# Benchtop engraving machine for plates, tags and awards

**Who needs it, and why**
- Engraving and trophy shops, and factories that mark their own nameplates.
- They run the machine daily and mend it themselves. A dead machine means late orders.
- They need a computer-controlled, three-axis rotary engraver at a premium level: cost matters less than years of service.

**Work**
- Engraving area 305 x 305 mm.
- Stock up to 10 kg, 20 mm thick and 330 mm wide. Longer stock may overhang front and rear.
- Shops' own slotted tables, 10 mm thick, fit on four M6 screws, 244 mm apart across and 240 mm front to back.
- Without the table, bars 10 to 75 mm wide are gripped on a fixed centre line, tightened by hand with up to 0.5 N m.

**Cutting**
- Takes the shops' existing cutters: 11/64 in (4.37 mm) shank, 5.5 in long.
- Spindle speed 12,000 rpm; 20 N sideways at the cutter.
- Depth set in steps of 0.025 mm or finer, and held while the surface varies by 3 mm.
- Rapid travel 254 mm/s; positions repeat within 0.05 mm.

**Size and supply**
- At most 610 mm wide, 600 deep and 400 high, plugs and leads apart; at most 40 kg.
- 110 or 230 V through an IEC 60320 C14 inlet; 350 W at most.

**Safety and surroundings**
- An emergency stop cuts axes and cutter drive, and bears a 250 N blow.
- Fingers are kept from running belts and pulleys.
- Dry workshop with brass, aluminium and plastic chips, which must not reach the electronics.

**Ownership**
- Any electronic unit can be replaced with hand tools, without realigning the axes.
- 300 machines a year.

The designer's answer:

**What the brief loads and what it doesn't**

The forces are small: 20 N at the cutter, 100 N of stock, 250 N on the stop button. The hard demands are an even depth on uneven plates, long cutters, and a 305 mm square reach inside a 600 mm deep machine. I take 5 m/s² as the working acceleration.

**Stock stands still, the gantry moves**

A moving table 305 mm long sweeps 610 mm, already past the depth limit, and overhanging stock would sweep further. So the bed is fixed and a low gantry runs over it between two side frames. The rear stays open up to 193 mm above the bench. A table on the posts lies at 168 mm, so 20 mm stock passes out with 5 mm to spare.

One feed screw in the middle would have to run where the stock or the centring vise lies. A screw at one side only, 215.5 mm out, would see the cut at a lever of 215.5 + 153 = 368.5 mm. I use a screw on each side. Two motors could lose step with each other, so one motor turns both screws, which a toothed cross belt joins. The left pulley has a clamp hub, by which the gantry is squared.

**Guides and feeds**

Both horizontal axes use 16 mm hardened shafts and sealed ball bushes, four to an axis. A 20 N push toward the rear, at mid-span with the nose fully down, bends the X shafts by 10 N x 382³ / (48EI) = 0.018 mm. Tilt adds 0.013 mm at the nose. Rail and nut give are not in that sum.

The screws are 11.1 mm with a 12.7 mm lead and preloaded acetal nuts. The rated 254 mm/s needs only 1,200 rpm, while a Y screw on its 8.3 mm root whirls at about 5,600 rpm. The moving gantry weighs an estimated 6.8 kg: 34 N to accelerate plus 20 N of cut is 54 N. At 60 % screw efficiency that takes 54 x 0.0127 / (2π x 0.6) = 0.18 N m, before rotor inertia, from a motor that holds 1.2 N m. X moves about 3 kg: 35 N, or 0.12 N m, from a 0.55 N m motor. The drag of the preloaded nuts comes on top, so the torque left at 1,200 rpm must be measured.

**Depth comes from the surface, not from the machine**

A rigid Z axis would copy every error of plate, shafts and bed into the cut. The 6 mm base plate alone, taken as supported at its edges with 100 N in the middle, sags about 0.2 mm. So a polished nose rides on the work and the cutter projects from it by a set amount. The depth ring has a 0.5 mm pitch and 25 clicks: 0.02 mm each.

The slide hangs on a non-captive motor's screw, which lifts it by a cross pin and pushes it down through a spring. After the nose lands, the screw can run on by 4 mm, and this float follows the surface. The spring gives 3.3 N/mm. Compressed from 49 to 37 mm it gives 40 N, and 53 N at full float, within the motor's 80 N. A knurled adjuster lowers this for soft plastics. The pin passes a proximity switch, which tells the controller that the surface is found.

**A hollow spindle for 140 mm cutters**

Such cutters load from above through the spindle, so an ordinary motor, with a solid shaft, can't sit on its axis. It stands at the rear of the carriage, which also keeps its weight off the nose, and drives by a 3 mm round belt: 7,000 rpm x 52/28 = 13,000 rpm before slip. The spindle's pulley is a long plain drum that slides through the belt as Z moves. Two 10 x 19 mm bearings stand 31 mm apart. With the cutter's tip 43 mm below the lower one, 20 N loads it with 20 x 74/31 = 48 N.

**Gripping narrow bars on centre**

A left- and right-hand M8 screw moves two jaws equally. The knob stands high at the front and turns it by a belt. At 0.5 N m the screw pulls each jaw with about 300 N (thread friction 0.15). The jaws grip 60 mm above it, so friction on their strips takes part of this; the rest is to be measured. The vise stands on two dowels and lifts off after four screws, which makes way for the table.

**How the pieces are made at 300 a year**

Casting dies wouldn't pay, so no piece needs a die or mould of its own. Tub, frames and covers are laser-cut and folded steel, 2 and 1.5 mm, powder coated. Their bends need flanges long enough for the brake, and most of their nuts are clinched in. Uprights, gantry blocks and carriage body are milled from 6061 aluminium; each upright's bearing and shaft seats are cut in one set-up. Spindle parts are turned in 303 stainless. Most small plates are laser-cut, with fits, threads and countersinks machined. The Z arm's counterbores for M3 heads are 6 mm wide, as 5.8 mm would leave only 0.15 mm round them. Motors, shafting, bushes, screws, rail, belts, supply and drivers are bought.

**Wires that move, electronics that come out**

The tub under the base plate holds supply, drivers and main board. Gantry and carriage cables roll in a loop inside the left frame. The carriage's cable then rises behind it and arches over, with slack for the X travel. Board and drivers sit on a tray that slides out at the rear after four screws, on service loops. Two relays in series, one on each contact of the stop button, cut drivers and spindle. The drivers charge through 47 ohms across the second. If the first welded, these would still let 48 / 47 = 1 A through, so a third relay, on the button's second contact, cuts them too.

**Building and mending**

The tub is fitted out first, all but its tray. Beside it, spindle, slide and carriage are built, then the X shafts and gantry blocks, then the Y axis. All this lands on dowels in the base plate and is screwed from below. The plate goes on the tub, the gantry is squared, and covers, tray and vise follow. The carriage's lid comes off for a new spindle belt. The Y motor's belt is harder: besides covers and frame cap, the cross belt, the right outer pulley and the bearing plate must come off first, and the gantry is then squared again.

**Check against the brief**

- Area: met, 306 x 306 mm between bumpers, so only 0.5 mm is spare at each end. Its middle lies 1.5 mm in front of the posts' middle.
- Stock: met. 373 mm is free between the gantry's lowest screw heads, and the posts take 10 kg with the sag above. The posts match the table's screws.
- Bars: met, 6 to 84 mm on the jaws' ledges. The jaws keep about 0.1 mm of play.
- Cutters: met, the 4.4 mm bore takes their shank. Speed: not shown, as 13,000 rpm leaves only 8 % for belt slip and the motor's tolerance. It has to be measured under load, and the motor's pulley enlarged if it falls short. Accuracy under 20 N is to be tested.
- Depth: met, 0.02 mm steps and 4 mm of float.
- Rapid travel and 0.05 mm repeatability: to be tested.
- Size: met, 546 wide, 544 deep with the gantry forward, 362 high with the slide up. Mass: 34 kg by estimate, to be weighed.
- Supply: both voltages and the inlet are met. The 350 W limit isn't shown: the supply can give 48 x 7.3 = 350 W before its own losses, and the board's 6.3 A fuse passes small overloads. Loads and losses have to be summed, and mains draw measured.
- Emergency stop: the cut-off is met by its three relays: whichever one welds, the others still open every way to drivers and spindle. The 250 N blow is to be tested: the cover's 107 mm outer wall sees only about 6 MPa, but the 1.5 mm top sheet must bend round the button, 18 mm from that wall.
- Finger guarding: missed. The cross belt is closed in only between the side covers. Its ends and the Y motor's belt can be reached from the bed, through the 46 mm between rear upright and rear cover; a guard there must let the gantry's tail and the carriage's cable pass. Spindle belt and drum run open at the front. A guard on the carriage must enclose both over the whole Z stroke and still let cutters be changed; it may take some of the 56 mm of depth to spare. Its top has to be worked out: at home the drum stands 14 mm above the carriage's lid, and the set screw of the cutter's knob, which must stay in reach, only 3 mm above the drum.
- Chips: to be tested. With the vise off, four open M4 nuts would lead into the tub; four M4 x 8 pan-head screws, to be packed with the machine, will plug them, but aren't on its parts list yet. The carriage is open at the front, and a small junction board stands bare at its rear: it needs a cover.
- Electronics: met for main board and drivers, which come out on the tray, and for screen, junction board and proximity switches, which unscrew once covers or carriage housing are off. Missed for supply and fan: the whole deck is lifted with its axes on it. It is heavy, and whether its 6 mm plate keeps them true is to be tested. Both units must come out by the tray's opening instead, which is large enough. The supply's screws are turned from below and the fan's from behind, but how the fan's nuts and the supply's terminals, about 180 mm inside the rear wall, are reached there has to be worked out.
- Cost: not costed.
- Years of service: not shown. Wear of feed nuts, spindle belt and motor brushes has to be worked out and tested.

One weak spot remains: the carriage's cable has no clamp inside the tub. A clip on the tray must hold it beside its plugs.

**Open belts, buried supply**

The model that follows still has both: the guards and the new way out for supply and fan aren't drawn in it yet, nor are the junction board's cover and the cable's clip. Each of them holds up its release.

design.py (build123d, millimetres) builds the pieces and their assembly, and ends with product, the parts list, where each made piece names the folder of its shop programs. Its other words: bodies: what moves as one, the first standing still; joins: how the copies of a body hold; joints: a tree, each at 0 in the pose drawn; stops: copies that meet at the end of a range; couples: gears, screws, belts and cables; springs: their two ends; cables: drawn only; order: each copy with the way it comes from, and how far; show: about six seconds of the product at work; bends: pressed aside as the other moves; carries: the load of its use; yearly: how many are made in a year; spec: the ratings, loads, sizes and flows of such a product; drives: what moves each axis; tools: tool points with their payload. Part 1 of 4:

FILE: design.py
"""Datum: x = 0 in the middle of the machine, y = 0 at the front of the base, z = 0 on the bench.
Handed pieces are drawn for the right side, carriage pieces about the carriage's middle, round pieces on their own axis."""
import math

from build123d import *


# ---- Base
BASE_W, BASE_L = 528, 516
FOOT_H, FOOT_X, FOOT_YS = 10, 247, (30, BASE_L - 30)
DECK, PLATE_T = 92, 6  # top of the base plate, and its thickness
RIM = DECK - PLATE_T
THICK, THIN = 2, 1.5  # sheet gauges; the inside bend radius is one thickness
SEAM = 0.5  # gap at the corners of folded boxes
LEDGE = 20
DECK_SCREWS = [(x, 11) for x in (-174, 174)]
REAR_DECK_SCREWS = [(x, BASE_L - 11) for x in (-244, 244)]  # in the side frames, where nothing stands over them
DOWEL_D, DOWEL_L, DOWEL_SLIP = 6, 14, 6.05  # m6 pins in the base plate, and their holes in uprights and vise
CABLE_HOLE = (238, 335)
GROMMET_WAYS = {1: {"Y motor": (-4.5, 0, 5), "stop": (1.5, 5, 4), "screen": (3, -3.5, 6)},  # each cable's place in its side's grommet, and its diameter
                -1: {"Y home": (2, 6.5, 2.5), "X home": (-2.5, 6, 2.5), "X motor": (-3.5, -2, 5), "carriage": (4.5, -2, 7)}}
BED_Y = 152  # middle of the work area
POST_D, POST_H, POST_FLATS, POST_FLAT_H, POST_THREAD_L = 24, 66, 22, 10, 14
POST_HOLE = (-7, 2.5, 6)  # beside the thread: place, diameter and depth
POSTS = [(x, BED_Y + y) for x in (-122, 122) for y in (-120, 120)]

# ---- Electronics in the tub
TUB_FLOOR = FOOT_H + THICK
SWITCH_AT, SWITCH_CUT = (-153, 35), (22, 19.4)
INLET_AT, INLET_CUT = (-200, 48), (27.5, 32)  # IEC 60320 C14
FAN_AT, FAN_PITCH = (-110, 48), 50
SUPPLY_AT, SUPPLY_HOLES = (-175, 235), [(x, y) for x in (-25, 25) for y in (-75, 75)]
TRAY_X, TRAY_W, TRAY_FRONT, TRAY_SIDE = 70, 260, 125, 10  # the drawer for board and drivers
TRAY_PLAY, HATCH_TOP, PANEL_W, PANEL_TOP = 2, 70, 292, 76  # its opening in the rear wall, and the panel that closes it
TRAY_SCREWS = [(TRAY_X + x, z) for x in (-139, 139) for z in (27, 64)]
DRIVERS, DRIVER_PITCH = {"X": (7, 290), "Z": (70, 170), "Y": (133, 290)}, 112
DRIVER_RISE, DRIVER_POST_D = 6, 7.1  # their clinch standoffs
EARTH_AT, DECK_EARTH, EARTH_PAD = (-225, 430), (-225, 390), 16  # the stud in the tub, the base plate's screw, and the bare metal round each
BOARD_W, BOARD_L, BOARD_T, BOARD_RISE = 180, 110, 1.6, 8
BOARD_AT = (TRAY_X, BASE_L - 1 - BOARD_L / 2, TUB_FLOOR + BOARD_RISE)
BOARD_HOLES = [(x, y) for x in (-85, 0, 85) for y in (-50, 33)]
PORTS = {"network": (-50, 17.5, 15), "usb": (-22, 13.5, 12.5), "remote": (25, 10, 13.5)}  # place on the board, width and height of the opening
JACK_SETBACK, JACK_PEGS = 10, (11.43, 3.25)  # of the jacks' pins from the rear edge; pitch and diameter of the RJ45 jack's pegs
SOCKETS = {"supply": (-78, -28), "X power": (-68, -46), "Z power": (-54, -46), "Y power": (-40, -46), "spindle": (8, -36), "Z winding": (24.5, -46), "carriage": (32, -34),
           "X step": (40, -46), "Z step": (55, -46), "Y step": (70, -46), "stop": (74, -28), "screen": (74, -14), "X home": (74, 0), "Y home": (74, 14), "fan": (-72, 30)}
VENT_AT, VENT_PITCH, VENTS, VENT_L = (54, 70), 9, 17, 60

# ---- Side frames and covers
FRAME_IN, FRAME_OUT = 194, BASE_W / 2
FRAME_TOP, FRAME_WALL, FRAME_LIP = 176, 160, 24
FRAME_PLAY = 0.25  # between each wall and the uprights or the cap, for paint and bending
FRAME_LIP_ENDS = {1: 385, -1: 442}  # the right lip leaves room for the Y motor
OUTER_SCREW_Z, INNER_SCREW_Z, CLIP_Y, CAP_Y = 103, 118, 290, BASE_L - 10
CAP_LEGS, CAP_ZS, CAP_SCREW_Z = (18, 13), (145, 200), 151  # the legs step back for the idler's arm
COVER_OUT, COVER_IN = 273, FRAME_IN - THIN
COVER_TOP, COVER_LOW, COVER_LIP = 250, 143, 14
COVER_BROW, COVER_LEAN, COVER_BACK = 21, 20, BASE_L + THIN
CHEEK_Y, CHEEK_SCREW_ZS = 37.5, (154, 238)
REAR_FRONT = BASE_L - 14  # the carriage's cable rises between this face and the carriage
REAR_LIP = 10  # 17 would close over the punch; the belt guard carries the face on down
REAR_LOW, REAR_EAR, REAR_SCREW = 193, 244, (235, 208)
BELT_GUARD_LOW, BELT_GUARD_SCREWS = 206.5, [(x, 199) for x in (-150, 0, 150)]
STOP_AT, STOP_HOLE, STOP_TRAVEL = (255, 120), 16.2, 4
BEZEL_W, BEZEL_H, BEZEL_T, BEZEL_CHAMFER, BEZEL_DOWN = 61, 96, 6, 1.5, 54  # the last: from the brow to its middle
WINDOW_W, WINDOW_H, WINDOW_Y = 43, 57, -2  # 2.8 in panel
GLASS_W, GLASS_H, GLASS_T, GLASS_Y = 50, 69, 3.8, -3
TAPE, TAPE_GAP = (48, 4, 1.5), 1  # foam between glass and bezel, and what it is squeezed to
SCREEN_HOLE = (-10, 42, 46)  # place, width and height
BEZEL_SCREWS = [(0, 41), (-22, -43), (22, -43)]

# ---- Y axis
SHAFT_D = 16  # hardened shafting, h6
BUSH_D, BUSH_L = 24, 30  # KH1630 linear ball bush, in an H7 bore
SCREW_D, SCREW_LEAD, JOURNAL_D, SCREW_BORE = 11.1, 12.7, 8, 13  # 7/16 x 1/2 in; its root of 8.3 leaves the journals whole
NUT_D, NUT_L, NUT_THREAD, NUT_PITCH, NUT_THREAD_L = 19, 16, 16, 1, 10
RACE_D, RACE_W, RACE_FLANGE = 16, 5, 1.1  # F688 flanged ball bearing
RACE_SEAT = RACE_D - 0.01  # M7
OUTER_RACE_D, OUTER_RACE_SEAT = 15.88, 15.87  # FR4 flanged ball bearing, 1/4 x 5/8 in, between a Y screw's two belts
OUTER_POSTS, OUTER_POST_L, OUTER_PLATE_W = (18.5, 37.5), 30, 22  # its plate's standoffs, outward from the screw
Y_SHAFT, Y_SCREW = (208, 193), (215.5, 232)  # x, z
UPRIGHT_T, FRONT_Y, BACK_Y = 12, 24, 444
UPRIGHT_IN, UPRIGHT_OUT = FRAME_IN + THICK + FRAME_PLAY, FRAME_OUT - THICK - FRAME_PLAY
UPRIGHT_LOW, UPRIGHT_TOP, UPRIGHT_SCREW_XS = DECK + THICK, COVER_TOP - THIN, (217, 241)  # the covers rest on the uprights
THROAT_X, THROAT_Z, THROAT_LOW = (230, 246), (204, 221), 170  # the gantry's tail and cable pass the rear upright here
SCREEN_WAY = (243, 165)
MOTOR_S, MOTOR_PITCH, MOTOR_PILOT, MOTOR_SHAFT = 56.4, 47.14, 38.1, 6.35  # NEMA 23
X_MOTOR_L, Y_MOTOR_L = 41, 56
X_MOTOR_REACH, Y_MOTOR_REACH = 21, 32  # of their shafts; the Y motor's runs right through its pulley
MOTOR_BELT_C = 102
Y_MOTOR_X = (UPRIGHT_IN + UPRIGHT_OUT) / 2
Y_MOTOR = (Y_MOTOR_X, Y_SCREW[1] - math.sqrt(MOTOR_BELT_C ** 2 - (Y_MOTOR_X - Y_SCREW[0]) ** 2))
MOTOR_BELT_Y, CROSS_BELT_Y, TAKE_UP = 468, BASE_L - 7, 4
IDLER_AT, IDLER_D, IDLER_W, IDLER_BORE = (198.5, 219.6), 19, 6, 6  # a 626 bearing, which takes 2 mm of slack out of the cross belt
IDLER_POSTS, IDLER_POST_L, IDLER_TRAVEL = [(205, 166), (205, 178)], 40, (-8, 1.5)
IDLER_ARM_W, IDLER_GAP = 13, 4
Y_HOME, SENSOR_PITCH = (224, 183), 0.5
BUMPER_DS, BUMPER_T = (24, 26), 2.5

# ---- Gantry and X axis
X_Z, X_SHAFT_YS, X_SCREW_Y = 215, (355, 469), 382
BLOCK_IN, BLOCK_OUT, TAIL_OUT = 191, 229, 203
BLOCK_YS = (344, 425, 441, 481)  # front, rear of the nut's boss, rear of the bushes' boss, tail
BLOCK_LOW, BUSH_BOSS_TOP, BLOCK_TOP = 177.5, 208.5, 245
TAIL_LOW, TAIL_TOP, X_SHAFT_SEAT = 205, 233.5, 12
X_HOME, GANTRY_CLIP = (432, 215), (417, 193)  # y, z
COUPLING_D, COUPLING_L, COUPLING_X = 16, 23, 196.5
PILOT_DEPTH, LOCK_NUT_ROOM = 2, 23
HEAD_ROOM_D, HEAD_ROOM_DEPTH = 9, 1  # the carriage's screw heads enter the blocks as the bumpers give
PAN_LOW, PAN_YS, PAN_LIPS = 193, (350, 499), (200, 225)  # it passes over all that the raised nose clears
PAN_TAB, PAN_SCREW_YS, PAN_SCREW_Z = (356, 436), (366, 426), 183.5
PAN_CLIP_X, TROUGH_Z = -40, 213.5  # the carriage's cable lies along the rear lip
RISER_X, RISER_ANGLE, RISER_CLIP = 0, 50, 16  # where it turns upward, how steeply, and how far on a second clip holds it

# ---- Carriage
CAR_X, CAR_W = -151, 71
CAR_YS, CAR_LOW, CAR_TOP, CAR_FLANGE = (331, 487), 196.5, 308, (9, 294)
BODY_HALF, BODY_YS, BODY_ZS = CAR_W / 2 - THIN, (340, 484), (201, 229)
TOWER_Y, TOWER_TOP, TOWER_WALL, TOWER_ROOM = 394, 264, 9.5, 45
MOTOR_PLATE_YS, MOTOR_PLATE_Z, MOTOR_PLATE_T = (398, 466), 274, 8
CAR_SCREWS = [(354, 233), (455, 206), (404, MOTOR_PLATE_Z + MOTOR_PLATE_T / 2), (460, MOTOR_PLATE_Z + MOTOR_PLATE_T / 2)]
FACE_SCREWS = [(17, z) for z in (229, 249, 259)]  # beside the slide, for the optional vacuum hose's bracket
STANDOFFS = [(x, y) for x in (-28, 28) for y in (414, 446)]
DRIVE_Y, DRIVE_D, DRIVE_L, DRIVE_PITCH, DRIVE_SEAT = 432, 42, 66, 29, 17.6  # spindle motor, size 775
DRIVE_SHAFT, DRIVE_REACH = 5, 22
DRIVE_TAB_X, WIRE_WAY_Y, WIRE_WAY_D = 15, DRIVE_Y + 18.7, 6  # its tabs, and the notches in its well by which their leads come up
PULLEY_GUARD_Y, PULLEY_GUARD_W, PULLEY_GUARD_ZS, PULLEY_GUARD_SCREW_X = 402.5, 26, (262, 305), 8
LID_HOLE = 36
GRIP_AT, GRIP_HOLE, GRIP_FLATS = (4.5, 290), 12.7, 11.4  # the carriage cable's strain relief bush
JUNCTION_W, JUNCTION_H, JUNCTION_SCREW, JUNCTION_GAP = 64, 37, (22, 14.5), 3
JUNCTION_INLETS = {"carriage": (5.3, -1.5), "power": (-13.5, 0.8)}  # side-entry sockets that face up, under the grip
JUNCTION_OUTLETS = {"Z motor": (-24.8, -9), "spindle": (-13.5, -3.2), "surface": (5.7, -9), "Z home": (16.9, -9), "laser": (26.9, -9)}  # and those that face down

# ---- Z axis
NOSE_Z, NOSE_LOW, NOSE_HIGH = 189, 166, 193  # as it stands; down on the level of the jaws' ledges; and at home, 25 over the table
ROD_Y, ROD_D, ROD_ZS, ROD_LEAD = 371.5, 8, (244, 358), 2
ROD_WAY = 10.5  # right through the carriage's body: stroke and float take the screw's end down to 217
Z_MOTOR_S, Z_MOTOR_L, Z_MOTOR_PITCH, Z_MOTOR_PILOT, Z_PLATE_T = 42.3, 34, 31, 22, 3  # NEMA 17
Z_PLATE_SCREWS = [(x, y) for x in (-28, 28) for y in (-15, 15)]
RAIL_Z, RAIL_L, RAIL_END, RAIL_PITCH, RAIL_H = 228, 70, 13, 25, 13  # MGN12
TRUCK_Z, TRUCK_HOLES = 233.5, [(x, z) for x in (-10, 10) for z in (-7.5, 7.5)]
Z_HOME, Z_HOME_PITCH, Z_HOME_RISE = (-23.2, 246), 7, 2  # it stands on spacers, and its end faces the truck's steel body as the slide comes home
ARM_WS, ARM_YS, ARM_ZS, ARM_SCREW_X = (24, 28), (318.5, 385.5), (291, 301), 8
PIN_D, PIN_L, FLOAT = 3, 14, 4
SURFACE_Z = ARM_ZS[1] - 5.5  # the sensor's axis, which the cross pin meets as it floats
CUP_D, CUP_H, CUP_NECK, CUP_L, CUP_BORE, CUP_FLOOR = 28, 8, 17, 29, 13.5, 3
CUP_SCREW_X, CUP_SCREW_SEAT = 9.5, 3.2
ADJUSTER_D, ADJUSTER_Z, ADJUSTER_L, ADJUSTER_BORE, ADJUSTER_BORE_L = 24, 313, 36, CUP_NECK + 0.4, 28
SPRING_OD, SPRING_WIRE, SPRING_COILS, SPRING_FREE = 12.5, 1.5, 10, 49
SPRING_L = ADJUSTER_Z + ADJUSTER_BORE_L - ARM_ZS[1] - CUP_FLOOR

# ---- Spindle
SPINDLE_Y, SPINDLE_D = 303, 25
HOLDER_W, HOLDER_NOSE, HOLDER_CORNER, HOLDER_ZS = 36, 19.5, 9, (244, 273)
HOLDER_BACK, HOLDER_PLATE, HOLDER_LOW = BODY_YS[0] - RAIL_H, 9, TRUCK_Z - 12
CLAMP_Y, CLAMP_ZS, CLAMP_SEAT, SLIT = SPINDLE_Y - 15.8, (249, 267), 7, 2.5
GUARD_Y, GUARD_ZS = 311, (248, 268)  # screws for the optional chip guard
LASER_AT, LASER_D, LASER_L = (-13, 314.5), 6, 18
BEARING_D, BEARING_BORE, BEARING_W, BEARING_ZS = 19, 10, 5, (229, 260)  # 6800
SPACER_L = BEARING_ZS[1] - BEARING_ZS[0] - BEARING_W
PRELOAD = 0.05  # the inner spacer is shorter by this; it is faced to suit its bearings, for about 20 N back to back
HOUSING_LOW, NECK_D, NECK_LOW, NECK_PITCH = 226, 16, 214, 0.5
CAP_THREAD, CAP_L, CAP_BORE, KEY_SLOT = 20, 5, 15.5, (2.5, 1.2)
NECK_BORE, RING_BORE = 11.5, 16  # the second clears the bearings' shields
QUILL_ZS, QUILL_THREAD_L, CUTTER_D = (203, 294), 12, 4.37  # 11/64 in cutter shank
QUILL_BORE, GUIDE_D, GUIDE_L, QUILL_FLATS = 5, 4.4, 40, (8, 6)
CUTTER_THREAD, CUTTER_THREAD_L = 12, 12  # left-hand, so that the cut tightens the cutter's knob
CUTTER_L, GRIP_KNOB_D, GRIP_KNOB_RISE = 139.7, 16, 13  # the cutter, and its knob above the pulley's rim
DRUM_D, DRUM_Z, DRUM_TOP, DRUM_RIM, DRUM_RIM_T, DRUM_DISH = 25, 274, 318, 32, 1.5, (20, 3)
DISH_Z = DRUM_TOP - DRUM_DISH[1]
BELT_D, PULLEY_D, PULLEY_Z = 3, 52, 281
BELT_Z = 291.5  # a little low on the drum, whose rim stays over it all down the stroke
RING_D, RING_ZS, RING_CLICKS, CLICK_D, CLICK_DEPTH = 28, (201, 208, 217, 225), 25, 2, 0.4
RING_SLOT, RING_SLOT_ZS = 11.5, (211, 213.5)  # across the knurl: its floor and its edges
RETAINER_D, RETAINER_ZS, NOSE_D, NOSE_CONE, NOSE_FLANGE = 20.5, (196.5, 207.5), 10, 2.5, (14, 2.5)
NOSE_MOUTH, NOSE_SOLE, NOSE_ROOM, NOSE_BORE = 3.5, 1.5, 6, 10.5
RING_THREAD_END, RETAINER_THREAD_END = NECK_LOW - 2, RING_ZS[0] - 0.8
CLICK_R = SPINDLE_D / 2 + CLICK_D / 2 - CLICK_DEPTH
POINTER_Z, POINTER_T, POINTER_FLAT = 236.5, 0.3, 0.55
CUT_DEPTH = 0.3

# ---- Vise
VISE_W, VISE_YS, VISE_TOP, VISE_FOOT = 64, (62, 243), 110, (52, 6)
VISE_SLOT, VISE_FLOOR, VISE_WALL, VISE_GATE = 32, 99.5, 10, (10, 101.5)  # the gate: width and floor
STRIP_IN, STRIP_T, STRIP_SCREW_X, STRIP_YS = 9, 3, 21, [67.5 + 34 * k for k in range(6)]
STRIP_OUT, STRIP_STOCK = VISE_W / 2 - 0.3, 4  # its cut edge stays clear of the jaws; it is faced from thicker sheet, as its thickness sets their play
VISE_BOLT_YS = STRIP_YS[1::3]  # two screws of each row run on into the base plate: the vise lifts off when they are out
STRIP_SCREW_YS = [y for y in STRIP_YS if y not in VISE_BOLT_YS]
VISE_BOLTS = [(x, y) for x in (-STRIP_SCREW_X, STRIP_SCREW_X) for y in VISE_BOLT_YS]
VISE_DOWELS = [(-STRIP_SCREW_X, 84.5), (STRIP_SCREW_X, 220.5)]  # it comes back to the same centre
VISE_Z, VISE_SCREW_D, VISE_PITCH, VISE_JOURNAL, VISE_BELT_C = 106.5, 8, 1.25, 5, 71.8
TENSION_D, TENSION_L, TENSION_PUSH = 6, 14, 3.8  # a screw with a plastic tip presses the belt in so far, which takes up 0.4 of slack
VISE_GROOVE = (6.2, 6)  # between the two threads: diameter and width
JAW_W, JAW_T, JAW_ZS, JAW_STEP, JAW_PIN_XS = 124, 25, (100, 168), (3, 2), (-28, -18, 18, 28)
JAW_CHAMFER = 0.7
JAW_BOSS, JAW_BOSS_TOP, JAW_SEAT = 14, 127, 135
JAW_NUT_YS, JAW_NUT_PLAY = (-24, 12), 0.1  # a nut's ends, from its jaw's middle, and its play in the channel
TOWER_W, TOWER_FRONT, TOWER_ZS, TOWER_POCKET, TOWER_SKIN, TOWER_SEAT = 38, 38, (93, 190), 19, 5, 4.5
TOWER_SCREW, LID_W, LID_ZS, LID_SCREW = (14, 103), 34, (113, 188.5), (13.2, 143)
KNOB_D, KNOB_L, KNOB_SEAT, KNOB_BUSH_D, KNOB_Z = 18, 16, 12, 9, VISE_Z + VISE_BELT_C
WORK, WORK_WALL, WORK_X = (150, 25, 20), 1.5, 13
WORK_TOP = JAW_ZS[1] - JAW_STEP[1] + WORK[2]
JAW_OFF = WORK[1] / 2 - JAW_STEP[0] + JAW_T / 2  # from the vise's middle to a jaw's

PITCH = {2: 0.4, 2.5: 0.45, 3: 0.5, 4: 0.7, 5: 0.8, 6: 1, 8: 1.25}
CLEAR = {2: 2.4, 2.5: 2.9, 3: 3.4, 4: 4.5, 5: 5.5, 6: 6.6}
CLINCH = {3: (4.2, 6.3, 1.5), 4: (5.4, 7.9, 2), 5: (6.4, 8.7, 2)}  # hole, body, height
LEAD_IN, EDGE = 0.5, 0.2  # chamfers
FLAT, FLAT_L = 0.5, 5  # depth of the flats under set screws, and the length of milled ones
FINE, RELIEF, RUN_OUT = 1, 1.4, 1.5  # pitch of the fine threads; their reliefs, under the diameter and along it
X, Y, Z = Vector(1, 0, 0), Vector(0, 1, 0), Vector(0, 0, 1)
CUT = Mode.SUBTRACT
UP = (Align.CENTER, Align.CENTER, Align.MIN)
SIDES = (1, -1)


# ================================================================ Features
def at(x, y, z, way=Z, along=None):
    """A place whose z axis points along way."""
    return Plane((x, y, z), x_dir=along, z_dir=way).location


def block(x0, x1, y0, y1, z0, z1, mode=Mode.ADD):
    with Locations(((x0 + x1) / 2, (y0 + y1) / 2, (z0 + z1) / 2)):
        Box(abs(x1 - x0), abs(y1 - y0), abs(z1 - z0), mode=mode)


def outline(points):
    """A sketch through corners (u, v), or (u, v, radius) where one is rounded."""
    with BuildSketch(mode=Mode.PRIVATE) as sketch:
        with BuildLine():
            Polyline(*[p[:2] for p in points], close=True)
        make_face()
        for u, v, radius in (p for p in points if len(p) == 3):
            fillet(sketch.vertices().sort_by_distance((u, v, 0))[0], radius)
    return sketch.sketch


def prism(way, sketch, start, end, mode=Mode.ADD):
    """Extrudes a sketch in (y, z), (x, z) or (x, y) along X, Y or Z."""
    plane = Plane.YZ if way == X else Plane.XZ if way == Y else Plane.XY
    extrude(Pos(way * start) * plane.location * sketch, amount=end - start, dir=way, mode=mode)


def folded(points, thickness):
    """The section of a folded sheet, which lies to the left of the points."""
    corners = [Vector(p) for p in points]
    sides = [Z.cross(b - a).normalized() for a, b in zip(corners, corners[1:])]
    inside = [c + (a + b) * thickness / (1 + a.dot(b)) for c, a, b in zip(corners, sides[:1] + sides, sides + sides[-1:])]
    radii = [thickness * (2 if a.cross(b).Z > 0 else 1) for a, b in zip(sides, sides[1:])]
    skin = lambda chain, bends: [(chain[0].X, chain[0].Y), *[(p.X, p.Y, radius) for p, radius in zip(chain[1:], bends)], (chain[-1].X, chain[-1].Y)]
    return outline(skin(corners, radii) + skin(inside, [3 * thickness - radius for radius in radii])[::-1])


def window(u, v, width, height, radius):
    """A rounded rectangle about (u, v)."""
    return outline([(u + a * width / 2, v + b * height / 2, radius) for a, b in ((-1, -1), (1, -1), (1, 1), (-1, 1))])


def slot(u, v, length, width, turn=0):
    with BuildSketch(mode=Mode.PRIVATE) as sketch:
        with Locations((u, v)):
            SlotOverall(length, width, rotation=turn)
    return sketch.sketch


def turned(*points, mode=Mode.ADD):
    """Revolves corners (diameter, z), or (diameter, z, chamfer), about Z."""
    with BuildSketch(mode=Mode.PRIVATE) as half:
        with BuildLine():
            Polyline(*[(p[0] / 2, p[1]) for p in points], close=True)
        make_face()
        for d, z, size in (p for p in points if len(p) == 3):
            chamfer(half.vertices().sort_by_distance((d / 2, z, 0))[0], size)
    revolve(Plane.XZ.location * half.sketch, Axis.Z, mode=mode)


def drill(places, d, depth, sink=0):
    """Holes from each place into the work; sink: the diameter of a 90 degree countersink or lead-in."""
    with Locations(*places):
        Cylinder(d / 2, depth, align=(Align.CENTER, Align.CENTER, Align.MAX), mode=CUT)
        if sink:
            Cone(d / 2, sink / 2, (sink - d) / 2, align=(Align.CENTER, Align.CENTER, Align.MAX), mode=CUT)


def seat(places, d, depth):
    """Reamed or bored H7 holes with a lead-in."""
    drill(places, d, depth, d + 2 * LEAD_IN)


def tap(places, d, depth, pitch=None, run_out=3):
    """Blind tapped holes, drilled some pitches deeper than the thread."""
    pitch = pitch or PITCH[d]
    drill(places, d, depth)
    drill(places, round((d - pitch) * 20) / 20, depth + run_out * pitch)


def flat(d, start, end):
    """A flat for a set screw on a shaft along Z; it faces +x."""
    block(d / 2 - FLAT, d, -d, d, start, end, CUT)


def handed(part, side):
    with BuildPart() as piece:
        add(part if side > 0 else part.mirror(Plane.YZ))
    return piece.part


# ================================================================ Base, frames and covers
def make_tub():
    t, half = THICK, BASE_W / 2
    with BuildPart() as tub:
        prism(X, folded([(LEDGE, RIM), (0, RIM), (0, FOOT_H), (BASE_L, FOOT_H), (BASE_L, RIM), (BASE_L - LEDGE, RIM)], t), 2 * t - half, half - 2 * t)
        prism(Y, folded([(-half, RIM), (-half, FOOT_H), (half, FOOT_H), (half, RIM)], t), 2 * t, BASE_L - 2 * t)
        for s in SIDES:  # the walls run on to close the corners
            block(s * half, s * (half - t), 0, BASE_L, FOOT_H + 2 * t, RIM)
        for y in (0, BASE_L - t):
            block(t + SEAM - half, half - t - SEAM, y, y + t, FOOT_H + 2 * t, RIM - 2 * t)
        drill([at(x, y, RIM) for x, y in DECK_SCREWS + REAR_DECK_SCREWS], CLINCH[4][0], t)
        prism(Y, window(*SWITCH_AT, *SWITCH_CUT, 0.3), 0, t, CUT)
        # Floor: fixings and air inlet
        floor = lambda spots: [at(x, y, TUB_FLOOR) for x, y in spots]
        drill(floor([(s * FOOT_X, y) for s in SIDES for y in FOOT_YS]), CLINCH[4][0], t)
        drill(floor([(SUPPLY_AT[0] + x, SUPPLY_AT[1] + y) for x, y in SUPPLY_HOLES]), CLEAR[4], t)
        drill(floor([EARTH_AT]), 4, t)  # the stud is pressed into a pad of EARTH_PAD that is masked from the powder
        prism(Z, Sketch([slot(VENT_AT[0] + (k - VENTS // 2) * VENT_PITCH, VENT_AT[1], VENT_L, 4, 90).face() for k in range(VENTS)]), FOOT_H, TUB_FLOOR, CUT)
        # Rear wall: the tray's opening, which runs through the bend, inlet and fan grille
        left, right = (TRAY_X + s * (TRAY_W / 2 + TRAY_PLAY) for s in (-1, 1))
        prism(Y, outline([(left, 0), (right, 0), (right, HATCH_TOP, 3), (left, HATCH_TOP, 3)]), BASE_L - 3 * t, BASE_L, CUT)
        drill([at(x, BASE_L, z, Y) for x, z in TRAY_SCREWS], CLINCH[4][0], t)
        openings = [window(*INLET_AT, *INLET_CUT, 1)]
        openings += [slot(FAN_AT[0] + k * 6.5, FAN_AT[1], 2 * math.sqrt(28 ** 2 - (k * 6.5) ** 2), 4, 90) for k in range(-3, 4)]
        prism(Y, Sketch([o.face() for o in openings]), BASE_L - t, BASE_L, CUT)
        drill([at(x, BASE_L, z, Y) for x, z in FAN_HOLES], CLEAR[4], t)
    return tub.part


DRIVER_HOLES = [(x + s * DRIVER_PITCH / 2, y) for x, y in DRIVERS.values() for s in SIDES]
BOARD_POSTS = [(BOARD_AT[0] + x, BOARD_AT[1] + y) for x, y in BOARD_HOLES]
FAN_HOLES = [(FAN_AT[0] + a * FAN_PITCH / 2, FAN_AT[1] + b * FAN_PITCH / 2) for a in SIDES for b in SIDES]
UPRIGHT_SCREWS = [(x, y + UPRIGHT_T / 2) for y in (FRONT_Y, BACK_Y) for x in UPRIGHT_SCREW_XS]
UPRIGHT_DOWELS = [(Y_MOTOR_X, y + UPRIGHT_T / 2) for y in (FRONT_Y, BACK_Y)]
DOWELS = [(s * x, y) for s in SIDES for x, y in UPRIGHT_DOWELS] + VISE_DOWELS


def make_tray():  # it slides on the tub's floor; drawn out 200 mm it shows both fuses and the plugs of all leads that come to it
    t, left, right, ears = THIN, TRAY_X - TRAY_W / 2, TRAY_X + TRAY_W / 2, TUB_FLOOR + 4 * THIN
    with BuildPart() as tray:
        prism(X, folded([(TRAY_FRONT, TUB_FLOOR), (BASE_L + t, TUB_FLOOR), (BASE_L + t, PANEL_TOP)], t), left + 2 * t, right - 2 * t)
        prism(Y, folded([(left, TUB_FLOOR + TRAY_SIDE), (left, TUB_FLOOR), (right, TUB_FLOOR), (right, TUB_FLOOR + TRAY_SIDE)], t), TRAY_FRONT, BASE_L - 2 * t)
        prism(Y, window(TRAY_X, (ears + PANEL_TOP) / 2, PANEL_W, PANEL_TOP - ears, 2), BASE_L, BASE_L + t)
        drill([at(x, y, TUB_FLOOR + t) for x, y in DRIVER_HOLES], DRIVER_POST_D, t)
        drill([at(x, y, TUB_FLOOR + t) for x, y in BOARD_POSTS], CLINCH[3][0], t)
        drill([at(x, BASE_L + t, z, Y) for x, z in TRAY_SCREWS], CLEAR[4], t)
        prism(Y, Sketch([window(BOARD_AT[0] + x, BOARD_AT[2] + BOARD_T - 0.5 + h / 2, w, h, 0.5).face() for x, w, h in PORTS.values()]), BASE_L, BASE_L + t, CUT)
    return tray.part


def make_base_plate():
    with BuildPart() as plate:
        prism(Z, window(0, BASE_L / 2, BASE_W, BASE_L, 2), RIM, DECK)
        drill([at(x, y, DECK) for x, y in DECK_SCREWS], CLEAR[4], PLATE_T, sink=2.24 * 4)
        drill([at(x, y, DECK) for x, y in POSTS + [(s * x, y) for s in SIDES for x, y in UPRIGHT_SCREWS]], CLEAR[6], PLATE_T)
        drill([at(x, y, DECK) for x, y in REAR_DECK_SCREWS], CLEAR[4], PLATE_T)
        drill([at(x, y, DECK) for x, y in VISE_BOLTS], CLINCH[4][0], PLATE_T)  # for steel nuts, pressed in from below
        seat([at(x, y, DECK) for x, y in DOWELS], DOWEL_D, PLATE_T)
        drill([at(s * CABLE_HOLE[0], CABLE_HOLE[1], DECK) for s in SIDES], 34, PLATE_T)
        drill([at(*DECK_EARTH, DECK)], 4, PLATE_T)  # M4, masked from the anodising with the lug's seat
    return plate.part


def make_post():
    with BuildPart() as post:
        turned((0, 0), (POST_D, 0, LEAD_IN), (POST_D, POST_H, LEAD_IN), (0, POST_H))
        tap([at(0, 0, POST_H), at(0, 0, 0, -Z)], 6, POST_THREAD_L)  # the upper thread takes the table's screw
        drill([at(POST_HOLE[0], 0, POST_H)], *POST_HOLE[1:])
        for s in SIDES:  # spanner flats
            block(s * POST_FLATS / 2, s * POST_D, -POST_D, POST_D, POST_H - POST_FLAT_H, POST_H, CUT)
    return post.part


def side_frame(side):
    t, front = THICK, FRONT_Y + UPRIGHT_T / 2
    with BuildPart() as frame:
        prism(Y, folded([(FRAME_IN + FRAME_LIP, FRAME_TOP), (FRAME_IN, FRAME_TOP), (FRAME_IN, DECK), (FRAME_OUT, DECK), (FRAME_OUT, FRAME_WALL)], t), 2 * t, BASE_L)
        for y0, y1 in ((0, FRONT_Y + UPRIGHT_T + 2), (FRAME_LIP_ENDS[side], BASE_L)):  # the lip runs between the uprights
            block(FRAME_IN, FRAME_OUT, y0, y1, FRAME_TOP - 2 * t, FRAME_TOP, CUT)
        prism(Z, folded([(FRAME_IN, FRONT_Y), (FRAME_IN, 0), (FRAME_OUT, 0)], t), DECK + 2 * t, FRAME_WALL)  # front flap
        block(FRAME_IN + 2 * t, FRAME_OUT, 0, t, DECK, FRAME_WALL)
        block(FRAME_OUT - t, FRAME_OUT, t + SEAM, FRONT_Y, DECK + 2 * t, FRAME_WALL)
        drill([at(FRAME_OUT, y, OUTER_SCREW_Z, X) for y in (front, CLIP_Y, CAP_Y)], CLEAR[4], t)
        drill([at(FRAME_IN, y, z, -X) for y, z in ((front, INNER_SCREW_Z), (front, CHEEK_SCREW_ZS[0]), (CAP_Y, OUTER_SCREW_Z))], CLEAR[4], t)
        drill([at(x, y, DECK + t) for x, y in UPRIGHT_SCREWS], CLEAR[6], t)  # the uprights' seats are masked from the powder on both faces
        drill([at(x, y, DECK + t) for x, y in UPRIGHT_DOWELS], DOWEL_D + 0.3, t)
        drill([at(*REAR_DECK_SCREWS[1], DECK + t)], CLEAR[4], t)
        drill([at(*CABLE_HOLE, DECK + t)], 25, t)
    return handed(frame.part, side)


def make_right_frame():
    return side_frame(1)


def make_left_frame():
    return side_frame(-1)


def make_frame_cap():  # closes a side frame at the rear, up to the belt guard, and carries the cover
    t, half, (leg, upper_leg), (step, top) = THIN, (UPRIGHT_OUT - UPRIGHT_IN) / 2, CAP_LEGS, CAP_ZS
    with BuildPart() as cap:
        prism(Z, folded([(half, -leg), (half, 0), (-half, 0), (-half, -leg)], t), DECK + 2 * THICK, top)
        block(-half, half, -leg, -upper_leg, step, top, CUT)
        drill([at(s * half, CAP_Y - BASE_L, OUTER_SCREW_Z, X * s) for s in SIDES] + [at(0, 0, CAP_SCREW_Z, Y)], CLINCH[4][0], t)
    return cap.part


def lean(z):
    """y of the covers' sloping fronts at height z."""
    return COVER_BROW - (COVER_TOP - z) * math.tan(math.radians(COVER_LEAN))


SLOPE = Vector(0, -math.cos(math.radians(COVER_LEAN)), math.sin(math.radians(COVER_LEAN)))
SCREEN = at((COVER_IN + COVER_OUT) / 2, COVER_BROW, COVER_TOP, SLOPE, X) * Pos(0, -BEZEL_DOWN)


def side_cover(side):
    t, bend = THIN, COVER_TOP - 2 * THIN
    start = COVER_BROW + 2 * t * math.tan(math.radians(45 - COVER_LEAN / 2))  # of the flat top
    with BuildPart() as cover:
        prism(Y, folded([(COVER_OUT, COVER_LOW), (COVER_OUT, COVER_TOP), (COVER_IN, COVER_TOP), (COVER_IN, COVER_TOP - COVER_LIP)], t), start, COVER_BACK - 2 * t)
        block(COVER_IN, COVER_IN + 2 * t, REAR_FRONT + t, COVER_BACK, COVER_LOW, COVER_TOP, CUT)  # the cross belt passes here
        prism(X, folded([(COVER_BACK, COVER_LOW), (COVER_BACK, COVER_TOP), (COVER_BROW, COVER_TOP), (lean(COVER_LOW), COVER_LOW)], t), COVER_IN + 2 * t, COVER_OUT - 2 * t)
        block(COVER_IN + 2 * t, COVER_OUT - t - SEAM, COVER_BACK - t, COVER_BACK, COVER_LOW, bend)
        prism(X, outline([(lean(COVER_LOW), COVER_LOW, 2), (COVER_BACK, COVER_LOW, 2), (COVER_BACK, bend), (lean(bend), bend)]), COVER_OUT - t, COVER_OUT)  # follows the sloping front
        # The cheek folds back from the front, which runs out to an open seam at the outer wall
        half, top, foot = (COVER_OUT - COVER_IN) / 2, BEZEL_DOWN - (start - COVER_BROW), BEZEL_DOWN + (COVER_TOP - COVER_LOW) / SLOPE.Y
        block(COVER_IN, COVER_IN + 2 * t, start, CHEEK_Y + SEAM, COVER_LOW, COVER_TOP, CUT)
        block(COVER_IN + t + SEAM, COVER_IN + 2 * t, start + t, CHEEK_Y - SEAM, COVER_TOP - t, COVER_TOP)
        extrude(SCREEN * Pos(0, foot) * Plane.XZ.location * folded([(half - t - SEAM, 0), (-half, 0), (-half, -3 * t)], t), amount=foot - top)
        heel = (SCREEN * Pos(0, foot, -2 * t)).position
        prism(X, outline([(heel.Y, heel.Z), (CHEEK_Y, heel.Z, 2), (CHEEK_Y, COVER_TOP - SEAM), (start + 2 * t, COVER_TOP - SEAM), (start, bend)]), COVER_IN, COVER_IN + t)
        drill([at(COVER_IN, FRONT_Y + UPRIGHT_T / 2, z, -X) for z in CHEEK_SCREW_ZS], CLEAR[4], t)
        drill([at(Y_MOTOR_X, COVER_BACK, CAP_SCREW_Z, Y)], CLEAR[4], t)
        drill([at(REAR_SCREW[0], COVER_BACK, REAR_SCREW[1], Y)], CLINCH[4][0], t)
        if side > 0:
            drill([at(*STOP_AT, COVER_TOP)], STOP_HOLE, t)
            drill([SCREEN * Pos(u, v) for u, v in BEZEL_SCREWS], CLEAR[3], t)
            extrude(SCREEN * window(0, *SCREEN_HOLE, 2), amount=-t, mode=CUT)  # for the screen's controller
    return handed(cover.part, side)


def make_right_cover():
    return side_cover(1)


def make_left_cover():
    return side_cover(-1)


def make_rear_cover():
    t, back = THIN, COVER_BACK + THIN
    with BuildPart() as cover:
        prism(X, folded([(back, REAR_LOW), (back, COVER_TOP), (REAR_FRONT, COVER_TOP), (REAR_FRONT, COVER_TOP - REAR_LIP)], t), SEAM - COVER_IN, COVER_IN - SEAM)
        prism(Y, window(0, (REAR_LOW + COVER_TOP - 4 * t) / 2, 2 * REAR_EAR, COVER_TOP - 4 * t - REAR_LOW, 2), back - t, back)  # ears
        drill([at(s * REAR_SCREW[0], back, REAR_SCREW[1], Y) for s in SIDES], CLEAR[4], t)
        drill([at(x, back, z, Y) for x, z in BELT_GUARD_SCREWS], CLEAR[3], t)
    return cover.part


def make_belt_guard():  # carries the rear cover's lip on down and back, and so shuts the cross belt in
    t, back = THIN, COVER_BACK - THIN
    with BuildPart() as guard:
        prism(X, folded([(REAR_FRONT, COVER_TOP - REAR_LIP - SEAM), (REAR_FRONT, BELT_GUARD_LOW), (back, BELT_GUARD_LOW), (back, REAR_LOW)], t), 2 * SEAM - COVER_IN, COVER_IN - 2 * SEAM)
        drill([at(x, COVER_BACK, z, Y) for x, z in BELT_GUARD_SCREWS], CLINCH[3][0], t)
    return guard.part


def make_bezel():
    with BuildPart() as bezel:
        prism(Z, window(0, 0, BEZEL_W, BEZEL_H, 4), 0, BEZEL_T)
        chamfer(bezel.edges().group_by(Axis.Z)[-1], BEZEL_CHAMFER)
        prism(Z, window(0, WINDOW_Y, WINDOW_W, WINDOW_H, 1.8), 0, BEZEL_T, CUT)
        prism(Z, window(0, GLASS_Y, GLASS_W + 1, GLASS_H + 1, 1.8), 0, GLASS_T + TAPE_GAP, CUT)
        tap([at(u, v, 0, -Z) for u, v in BEZEL_SCREWS], 3, 4.2, run_out=1.6)
    return bezel.part


# ================================================================ Y axis, all but the shafts
def upright_features():
    """What the front and rear uprights share: seats for shaft and bearings, the shaft's set screw, and the threads and the dowel's hole in the foot."""
    middle = UPRIGHT_T / 2
    for (x, z), d in ((Y_SHAFT, SHAFT_D), (Y_SCREW, RACE_SEAT)):
        seat([at(x, 0, z, -Y), at(x, UPRIGHT_T, z, Y)], d, UPRIGHT_T)
    drill([at(UPRIGHT_OUT, middle, Y_SHAFT[1], X)], CLEAR[5], UPRIGHT_OUT - THROAT_X[0])
    drill([at(THROAT_X[0], middle, Y_SHAFT[1], X)], 5, THROAT_X[0] - Y_SHAFT[0])
    tap([at(x, middle, UPRIGHT_LOW, -Z) for x in UPRIGHT_SCREW_XS], 6, 10, run_out=2)
    seat([at(Y_MOTOR_X, middle, UPRIGHT_LOW, -Z)], DOWEL_SLIP, DOWEL_L - PLATE_T)


UPRIGHT_FOOT = [(UPRIGHT_IN, UPRIGHT_LOW, 3), (UPRIGHT_OUT, UPRIGHT_LOW, 3)]


def make_front_upright():
    middle, step, brim = UPRIGHT_T / 2, FRAME_TOP - 3, COVER_OUT - 4
    with BuildPart() as upright:
        prism(Y, outline([*UPRIGHT_FOOT, (UPRIGHT_OUT, 205, 10), (brim, 225, 10), (brim, UPRIGHT_TOP, 2), (FRAME_IN, UPRIGHT_TOP), (FRAME_IN, step + 12), (UPRIGHT_IN, step, 10)]), 0, UPRIGHT_T)
        upright_features()
        seat([at(SCREEN_WAY[0], 0, SCREEN_WAY[1], -Y), at(SCREEN_WAY[0], UPRIGHT_T, SCREEN_WAY[1], Y)], 18, UPRIGHT_T)
        tap([at(FRAME_IN, middle, CHEEK_SCREW_ZS[1], -X), at(UPRIGHT_IN, middle, CHEEK_SCREW_ZS[0], -X), at(UPRIGHT_IN, middle, INNER_SCREW_Z, -X), at(UPRIGHT_OUT, middle, OUTER_SCREW_Z, X)], 4, 7.6, run_out=2)
    return upright.part


def motor_holes(u, v):
    return [(u + a * MOTOR_PITCH / 2, v + b * MOTOR_PITCH / 2) for a in SIDES for b in SIDES]


def make_rear_upright():
    (x0, x1), (z0, z1), jaw = THROAT_X, THROAT_Z, TAIL_OUT + 1.5
    with BuildPart() as upright:
        prism(Y, outline([*UPRIGHT_FOOT, (UPRIGHT_OUT, UPRIGHT_TOP, 16), (jaw, UPRIGHT_TOP, 6), (jaw, z1, 3), (x1, z1, 12), (x1, THROAT_LOW, 7), (x0, THROAT_LOW, 7), (x0, z0, 4), (UPRIGHT_IN, z0, 4)]), 0, UPRIGHT_T)
        upright_features()
        prism(Y, slot(*Y_MOTOR, MOTOR_PILOT + 0.4 + TAKE_UP, MOTOR_PILOT + 0.4, 90), 0, UPRIGHT_T, CUT)  # NEMA 23 pilot; the motor slides to tension its belt
        for x, z in motor_holes(*Y_MOTOR):
            prism(Y, slot(x, z, 5 + TAKE_UP, 5, 90), 0, UPRIGHT_T, CUT)
        drill([at(Y_HOME[0], 0, Y_HOME[1], -Y)], 5, UPRIGHT_T)  # M5 x 0.5 for the home switch
        drill([at(x, 0, z, -Y) for x, z in IDLER_POSTS + [(Y_SCREW[0] + x, Y_SCREW[1]) for x in OUTER_POSTS]], 4, UPRIGHT_T)  # M4 for the standoffs of idler and bearing plate
    return upright.part


def make_bearing_plate():  # bears a Y screw's journal next to the cross belt; it finds its place on the screw before it is tightened
    with BuildPart() as plate:
        prism(Z, slot((OUTER_POSTS[1] - 3) / 2, 0, OUTER_POSTS[1] - 3 + OUTER_PLATE_W, OUTER_PLATE_W), 0, PLATE_T)
        seat([at(0, 0, PLATE_T)], OUTER_RACE_SEAT, PLATE_T)
        drill([at(x, 0, PLATE_T) for x in OUTER_POSTS], CLEAR[4], PLATE_T)
    return plate.part


def make_idler_arm():  # it slides up on its two screws to tension the cross belt
    ((x, low), (_, high)), (u, v), (down, up), half = IDLER_POSTS, IDLER_AT, IDLER_TRAVEL, IDLER_ARM_W / 2
    start, end = low - up, high - down  # of the slot
    with BuildPart() as arm:
        prism(Y, outline([(x - half, start - half, 3), (x + half, start - half, 3), (x + half, end + half, 10), (u + half, v - half, 10), (u + half, v + half, 5),
                          (u - half, v + half, 5), (u - half, v - half, 10), (x - half, end + half, 10)]), 0, PLATE_T)
        prism(Y, slot(x, (start + end) / 2, end - start + 5, 5, 90), 0, PLATE_T, CUT)
        drill([at(u, 0, v, -Y)], IDLER_BORE, PLATE_T)  # M6
    return arm.part


def guide_shaft(length):
    with BuildPart() as shaft:
        turned((0, 0), (SHAFT_D, 0, LEAD_IN), (SHAFT_D, length, LEAD_IN), (0, length))
    return shaft.part


Y_SHAFT_L, X_SHAFT_L = BACK_Y + UPRIGHT_T - FRONT_Y, 2 * (BLOCK_IN + X_SHAFT_SEAT)


def make_y_shaft():
    return guide_shaft(Y_SHAFT_L)


def make_x_shaft():
    return guide_shaft(X_SHAFT_L)


# ================================================================ Gantry
SHAFT_SCREW_X = BLOCK_IN + X_SHAFT_SEAT / 2

def gantry_block(side):
    front, boss, back, tail = BLOCK_YS
    with BuildPart() as end:
        prism(X, outline([(front, BLOCK_LOW), (back, BLOCK_LOW), (back, BUSH_BOSS_TOP), (boss, BUSH_BOSS_TOP, 6.5), (boss, BLOCK_TOP), (front, BLOCK_TOP)]), BLOCK_IN, BLOCK_OUT)
        block(BLOCK_IN, TAIL_OUT, front, tail, TAIL_LOW, TAIL_TOP)
        block(BLOCK_IN, TAIL_OUT, front, tail, TAIL_TOP, BLOCK_TOP, CUT)  # passes under the cover's lip
        seat([at(Y_SHAFT[0], front, Y_SHAFT[1], -Y)], BUSH_D, back - front)
        drill([at(Y_SCREW[0], front, Y_SCREW[1], -Y)], SCREW_BORE, boss - front)
        tap([at(Y_SCREW[0], boss, Y_SCREW[1], Y)], NUT_THREAD, NUT_THREAD_L + 1.5, pitch=NUT_PITCH, run_out=2)
        seat([at(BLOCK_IN, y, X_Z, -X) for y in X_SHAFT_YS], SHAFT_D, X_SHAFT_SEAT + 1)
        drill([at(SHAFT_SCREW_X, y, TAIL_TOP) for y in X_SHAFT_YS], 5, TAIL_TOP - X_Z)
        seat([at(BLOCK_IN, X_SCREW_Y, X_Z, -X)], RACE_SEAT, TAIL_OUT - BLOCK_IN)
        drill([at(BLOCK_IN, y, PAN_SCREW_Z, -X) for y in PAN_SCREW_YS], 4, Y_SHAFT[0] - BLOCK_IN - 2)
        drill([at(BLOCK_IN, y, z, -X) for y, z in CAR_SCREWS[:2]], HEAD_ROOM_D, HEAD_ROOM_DEPTH)
        outside = at(BLOCK_OUT, X_SCREW_Y, X_Z, X)
        if side > 0:  # room for the screw's lock nut
            drill([outside], LOCK_NUT_ROOM, BLOCK_OUT - TAIL_OUT)
        else:  # NEMA 23 face, coupling, home switch and cable clip
            drill([outside], MOTOR_PILOT + 0.1, PILOT_DEPTH)
            drill([outside], COUPLING_D + 2, BLOCK_OUT - COUPLING_X + 0.5)
            drill([at(COUPLING_X + 3, X_SCREW_Y, TAIL_TOP)], 4.5, TAIL_TOP - X_Z)  # key to the coupling's screw
            for y, z in motor_holes(X_SCREW_Y, X_Z):
                if z < X_Z:
                    drill([at(BLOCK_OUT, y, z, X)], 4, BLOCK_OUT - Y_SHAFT[0])
                else:
                    tap([at(BLOCK_OUT, y, z, X)], 4, 7.6, run_out=2)
            drill([at(BLOCK_OUT, *GANTRY_CLIP, X)], 4, BLOCK_OUT - Y_SHAFT[0])
            drill([at(TAIL_OUT, *X_HOME, X)], 5, TAIL_OUT - BLOCK_IN)
            target = [at(Y_HOME[0], back, Y_HOME[1], Y)]  # a steel screw head for the Y home switch to see
            tap(target, 3, 7)
            drill(target, 3, 7, sink=2.24 * 3)
    return handed(end.part, side)


def make_right_block():
    return gantry_block(1)


def make_left_block():
    return gantry_block(-1)


CABLE_D, CLIP_T, CLIP_REACH = 7, 1.2, 11.5  # the carriage's cable, and its P-clips
CLIP_RISE = CABLE_D / 2 + CLIP_T
LOOP_D, LOOP_REACH = 12, 14  # the P-clips that hold all three cables at both ends of the rolling loop
LOOP_WAYS = {"carriage": (2.5, 0), "X motor": (-3.5, 0), "X home": (-1, 4.5)}  # each cable's place in them: along x, and outward from the loop
RISER = Vector(math.cos(math.radians(RISER_ANGLE)), 0, math.sin(math.radians(RISER_ANGLE)))
PAN_CLIPS = [at(x, PAN_YS[1] - THIN, TROUGH_Z, -Y, way.cross(-Y)) * Pos(CLIP_REACH, run_on) for x, way, run_on in ((PAN_CLIP_X, X, 0), (RISER_X, RISER, RISER_CLIP))]


def make_gantry_pan():
    t, top = THIN, PAN_LOW + THIN
    with BuildPart() as pan:
        prism(X, folded([(PAN_YS[0], PAN_LIPS[0]), (PAN_YS[0], PAN_LOW), (PAN_YS[1], PAN_LOW), (PAN_YS[1], PAN_LIPS[1])], t), 2 * t - BLOCK_IN, BLOCK_IN - 2 * t)
        prism(Y, folded([(BLOCK_IN, BLOCK_LOW), (BLOCK_IN, top), (-BLOCK_IN, top), (-BLOCK_IN, BLOCK_LOW)], t), *PAN_TAB)
        drill([at(s * BLOCK_IN, y, PAN_SCREW_Z, X * s) for s in SIDES for y in PAN_SCREW_YS], CLEAR[4], t)
        drill(PAN_CLIPS, 4, t)  # for the cable clips' clinch studs, whose flush heads clear the belt guard
    return pan.part


# ================================================================ Carriage
RAIL_SCREW_ZS = [RAIL_Z - RAIL_L / 2 + RAIL_END + k * RAIL_PITCH for k in range(3)]
Z_HOME_HOLES = [(Z_HOME[0] - 1.5 + s * Z_HOME_PITCH / 2, Z_HOME[1]) for s in SIDES]


def make_carriage_body():
    (front, back), (low, top), half = BODY_YS, BODY_ZS, BODY_HALF
    with BuildPart() as body:
        block(-half, half, front, back, low, top)
        block(-half, half, front, TOWER_Y, top, TOWER_TOP)
        prism(Z, window(0, front + TOWER_WALL + TOWER_ROOM, TOWER_ROOM, 2 * TOWER_ROOM, 6.5), top, TOWER_TOP, CUT)  # room for the Z motor
        drill([at(0, DRIVE_Y, top)], DRIVE_D + 2, top - low)
        drill([at(s * DRIVE_TAB_X, WIRE_WAY_Y, top) for s in SIDES], WIRE_WAY_D, top - low)
        drill([at(0, ROD_Y, top)], ROD_WAY, top - low)
        seat([at(s * half, y, X_Z, X * s) for s in SIDES for y in X_SHAFT_YS], BUSH_D, half)
        nut = at(-half, X_SCREW_Y, X_Z, -X)
        drill([nut], SCREW_BORE, 2 * half)
        drill([nut], NUT_D + 2, NUT_L + 0.5)
        tap([nut], NUT_THREAD, NUT_L + NUT_THREAD_L + 2, pitch=NUT_PITCH, run_out=2)
        tap([at(s * half, y, z, X * s) for s in SIDES for y, z in CAR_SCREWS[:2]], 4, 7.6, run_out=2)
        tap([at(x, y, top) for x, y in STANDOFFS], 4, 9.5)
        tap([at(x, ROD_Y + y, TOWER_TOP) for x, y in Z_PLATE_SCREWS], 3, 7)
        for z in RAIL_SCREW_ZS:
            drill([at(0, front, z, -Y)], 3, TOWER_WALL if z > top else X_SHAFT_YS[0] - front - 2)
        tap([at(x, front, z, -Y) for x, z in Z_HOME_HOLES], 2, 5)
        tap([at(x, front, z, -Y) for x, z in FACE_SCREWS], 3, 5, run_out=2)
    return body.part


def housing_wall(side, top):
    """A side wall, with its front flange, which stops beside the belt, and the slots by which it drops over shafts and screw."""
    t, x, (front, back), (flange, flange_top) = THIN, side * CAR_W / 2, CAR_YS, CAR_FLANGE
    block(x, x - side * 2 * t, front, front + 2 * t, CAR_LOW, top, CUT)
    block(x, x - side * t, front + 2 * t, back, CAR_LOW, top)
    prism(Z, folded([(x - side * flange, front), (x, front), (x, front + flange)][::side], t), CAR_LOW, flange_top)
    for y, d in ((X_SHAFT_YS[0], SHAFT_D + 2), (X_SHAFT_YS[1], SHAFT_D + 2), (X_SCREW_Y, SCREW_BORE + 1)):
        prism(X, slot(y, X_Z + d / 2 - 30, 60, d, 90), x - t, x + t, CUT)
    drill([at(x, y, z, X * side) for y, z in CAR_SCREWS], CLEAR[4], t)


def make_carriage_housing():  # right wall and top; it lifts off alone for a change of belt
    t, half = THIN, CAR_W / 2
    with BuildPart() as housing:
        prism(Y, folded([(half, CAR_LOW), (half, CAR_TOP), (-half, CAR_TOP)], t), *CAR_YS)
        housing_wall(1, CAR_TOP - 2 * t)
        drill([at(0, ROD_Y, CAR_TOP)], LID_HOLE, t)
    return housing.part


def make_housing_side():  # left and rear walls
    t, half, (front, back), top = THIN, CAR_W / 2, CAR_YS, CAR_TOP - THIN - SEAM
    with BuildSketch() as hole:
        with Locations(GRIP_AT):
            Circle(GRIP_HOLE / 2)
            Rectangle(GRIP_HOLE + 1, GRIP_FLATS, mode=Mode.INTERSECT)
    with BuildPart() as side:
        block(-half, t - half, front, back, CAR_LOW, top)
        housing_wall(-1, top)
        block(-half, 0, back - 2 * t, back, CAR_LOW, top, CUT)
        prism(Z, folded([(half - t - 2 * SEAM, back), (-half, back), (-half, back - 3 * t)], t), CAR_LOW, top)
        prism(Y, hole.sketch, back - t, back, CUT)
    return side.part


Z_MOTOR_HOLES = [(a * Z_MOTOR_PITCH / 2, b * Z_MOTOR_PITCH / 2) for a in SIDES for b in SIDES]


def make_z_motor_plate():
    with BuildPart() as plate:
        prism(Z, window(0, 0, 2 * BODY_HALF - 1, Z_MOTOR_S + 2, 2), 0, Z_PLATE_T)
        drill([at(0, 0, Z_PLATE_T)], Z_MOTOR_PILOT + 0.3, Z_PLATE_T)  # NEMA 17
        drill([at(x, y, Z_PLATE_T) for x, y in Z_MOTOR_HOLES], CLEAR[3], Z_PLATE_T, sink=2.24 * 3)
        drill([at(x, y, Z_PLATE_T) for x, y in Z_PLATE_SCREWS], CLEAR[3], Z_PLATE_T)
    return plate.part


def make_motor_plate():  # carries the spindle motor
    (front, back), half, t, notch = MOTOR_PLATE_YS, BODY_HALF, MOTOR_PLATE_T, PULLEY_GUARD_W / 2 + 5
    with BuildPart() as plate:
        prism(Z, outline([(-half, front), (-notch, front), (-notch, PULLEY_GUARD_Y, 4.2), (notch, PULLEY_GUARD_Y, 4.2), (notch, front), (half, front), (half, back), (-half, back)]), 0, t)  # notched for the surface sensor's lead
        seat([at(0, DRIVE_Y, t), at(0, DRIVE_Y, 0, -Z)], DRIVE_SEAT, t)
        drill([at(x, y, t) for x, y in STANDOFFS + [(s * DRIVE_PITCH / 2, DRIVE_Y) for s in SIDES]], CLEAR[4], t)
        tap([at(s * half, y, t / 2, X * s) for s in SIDES for y, z in CAR_SCREWS[2:]], 4, 7.6, run_out=2)
        tap([at(s * x, y, t / 2, way) for s in SIDES for x, y, way in ((JUNCTION_SCREW[0], back, Y), (PULLEY_GUARD_SCREW_X, PULLEY_GUARD_Y, -Y))], 3, 6.5)
    return plate.part


PULLEY_GUARD_SCREWS = [at(s * PULLEY_GUARD_SCREW_X, PULLEY_GUARD_Y - THICK, MOTOR_PLATE_Z + MOTOR_PLATE_T / 2, -Y) for s in SIDES]


def make_pulley_guard():  # stands between the belt's runs, and keeps the surface sensor's lead off the motor's pulley
    low, top = PULLEY_GUARD_ZS
    with BuildPart() as guard:
        prism(Y, window(0, (low + top) / 2, PULLEY_GUARD_W, top - low, 3), PULLEY_GUARD_Y - THICK, PULLEY_GUARD_Y)
        drill(PULLEY_GUARD_SCREWS, CLEAR[3], THICK)
    return guard.part


PULLEY_SCREW_Z = 4


def make_motor_pulley():
    groove, rim = BELT_Z - PULLEY_Z, PULLEY_D + 2
    with BuildPart() as pulley:
        turned((DRIVE_SHAFT, 0, 0.3), (16, 0, LEAD_IN), (16, groove - 3.5), (rim, groove - 3.5, LEAD_IN), (rim, groove + 3.5, LEAD_IN), (DRIVE_SHAFT, groove + 3.5, 0.3))
        with Locations((0, 0, groove)):
            Torus(PULLEY_D / 2, BELT_D / 2, mode=CUT)
        turned((PULLEY_D, groove - BELT_D / 2), (rim + 2, groove - BELT_D / 2), (rim + 2, groove + BELT_D / 2), (PULLEY_D, groove + BELT_D / 2), mode=CUT)
        drill([at(0, 8, PULLEY_SCREW_Z, Y)], 3, 8)  # set screw, on the shaft's flat
    return pulley.part


# ================================================================ Z slide
HOLDER_SCREW_Y = HOLDER_BACK - HOLDER_PLATE / 2
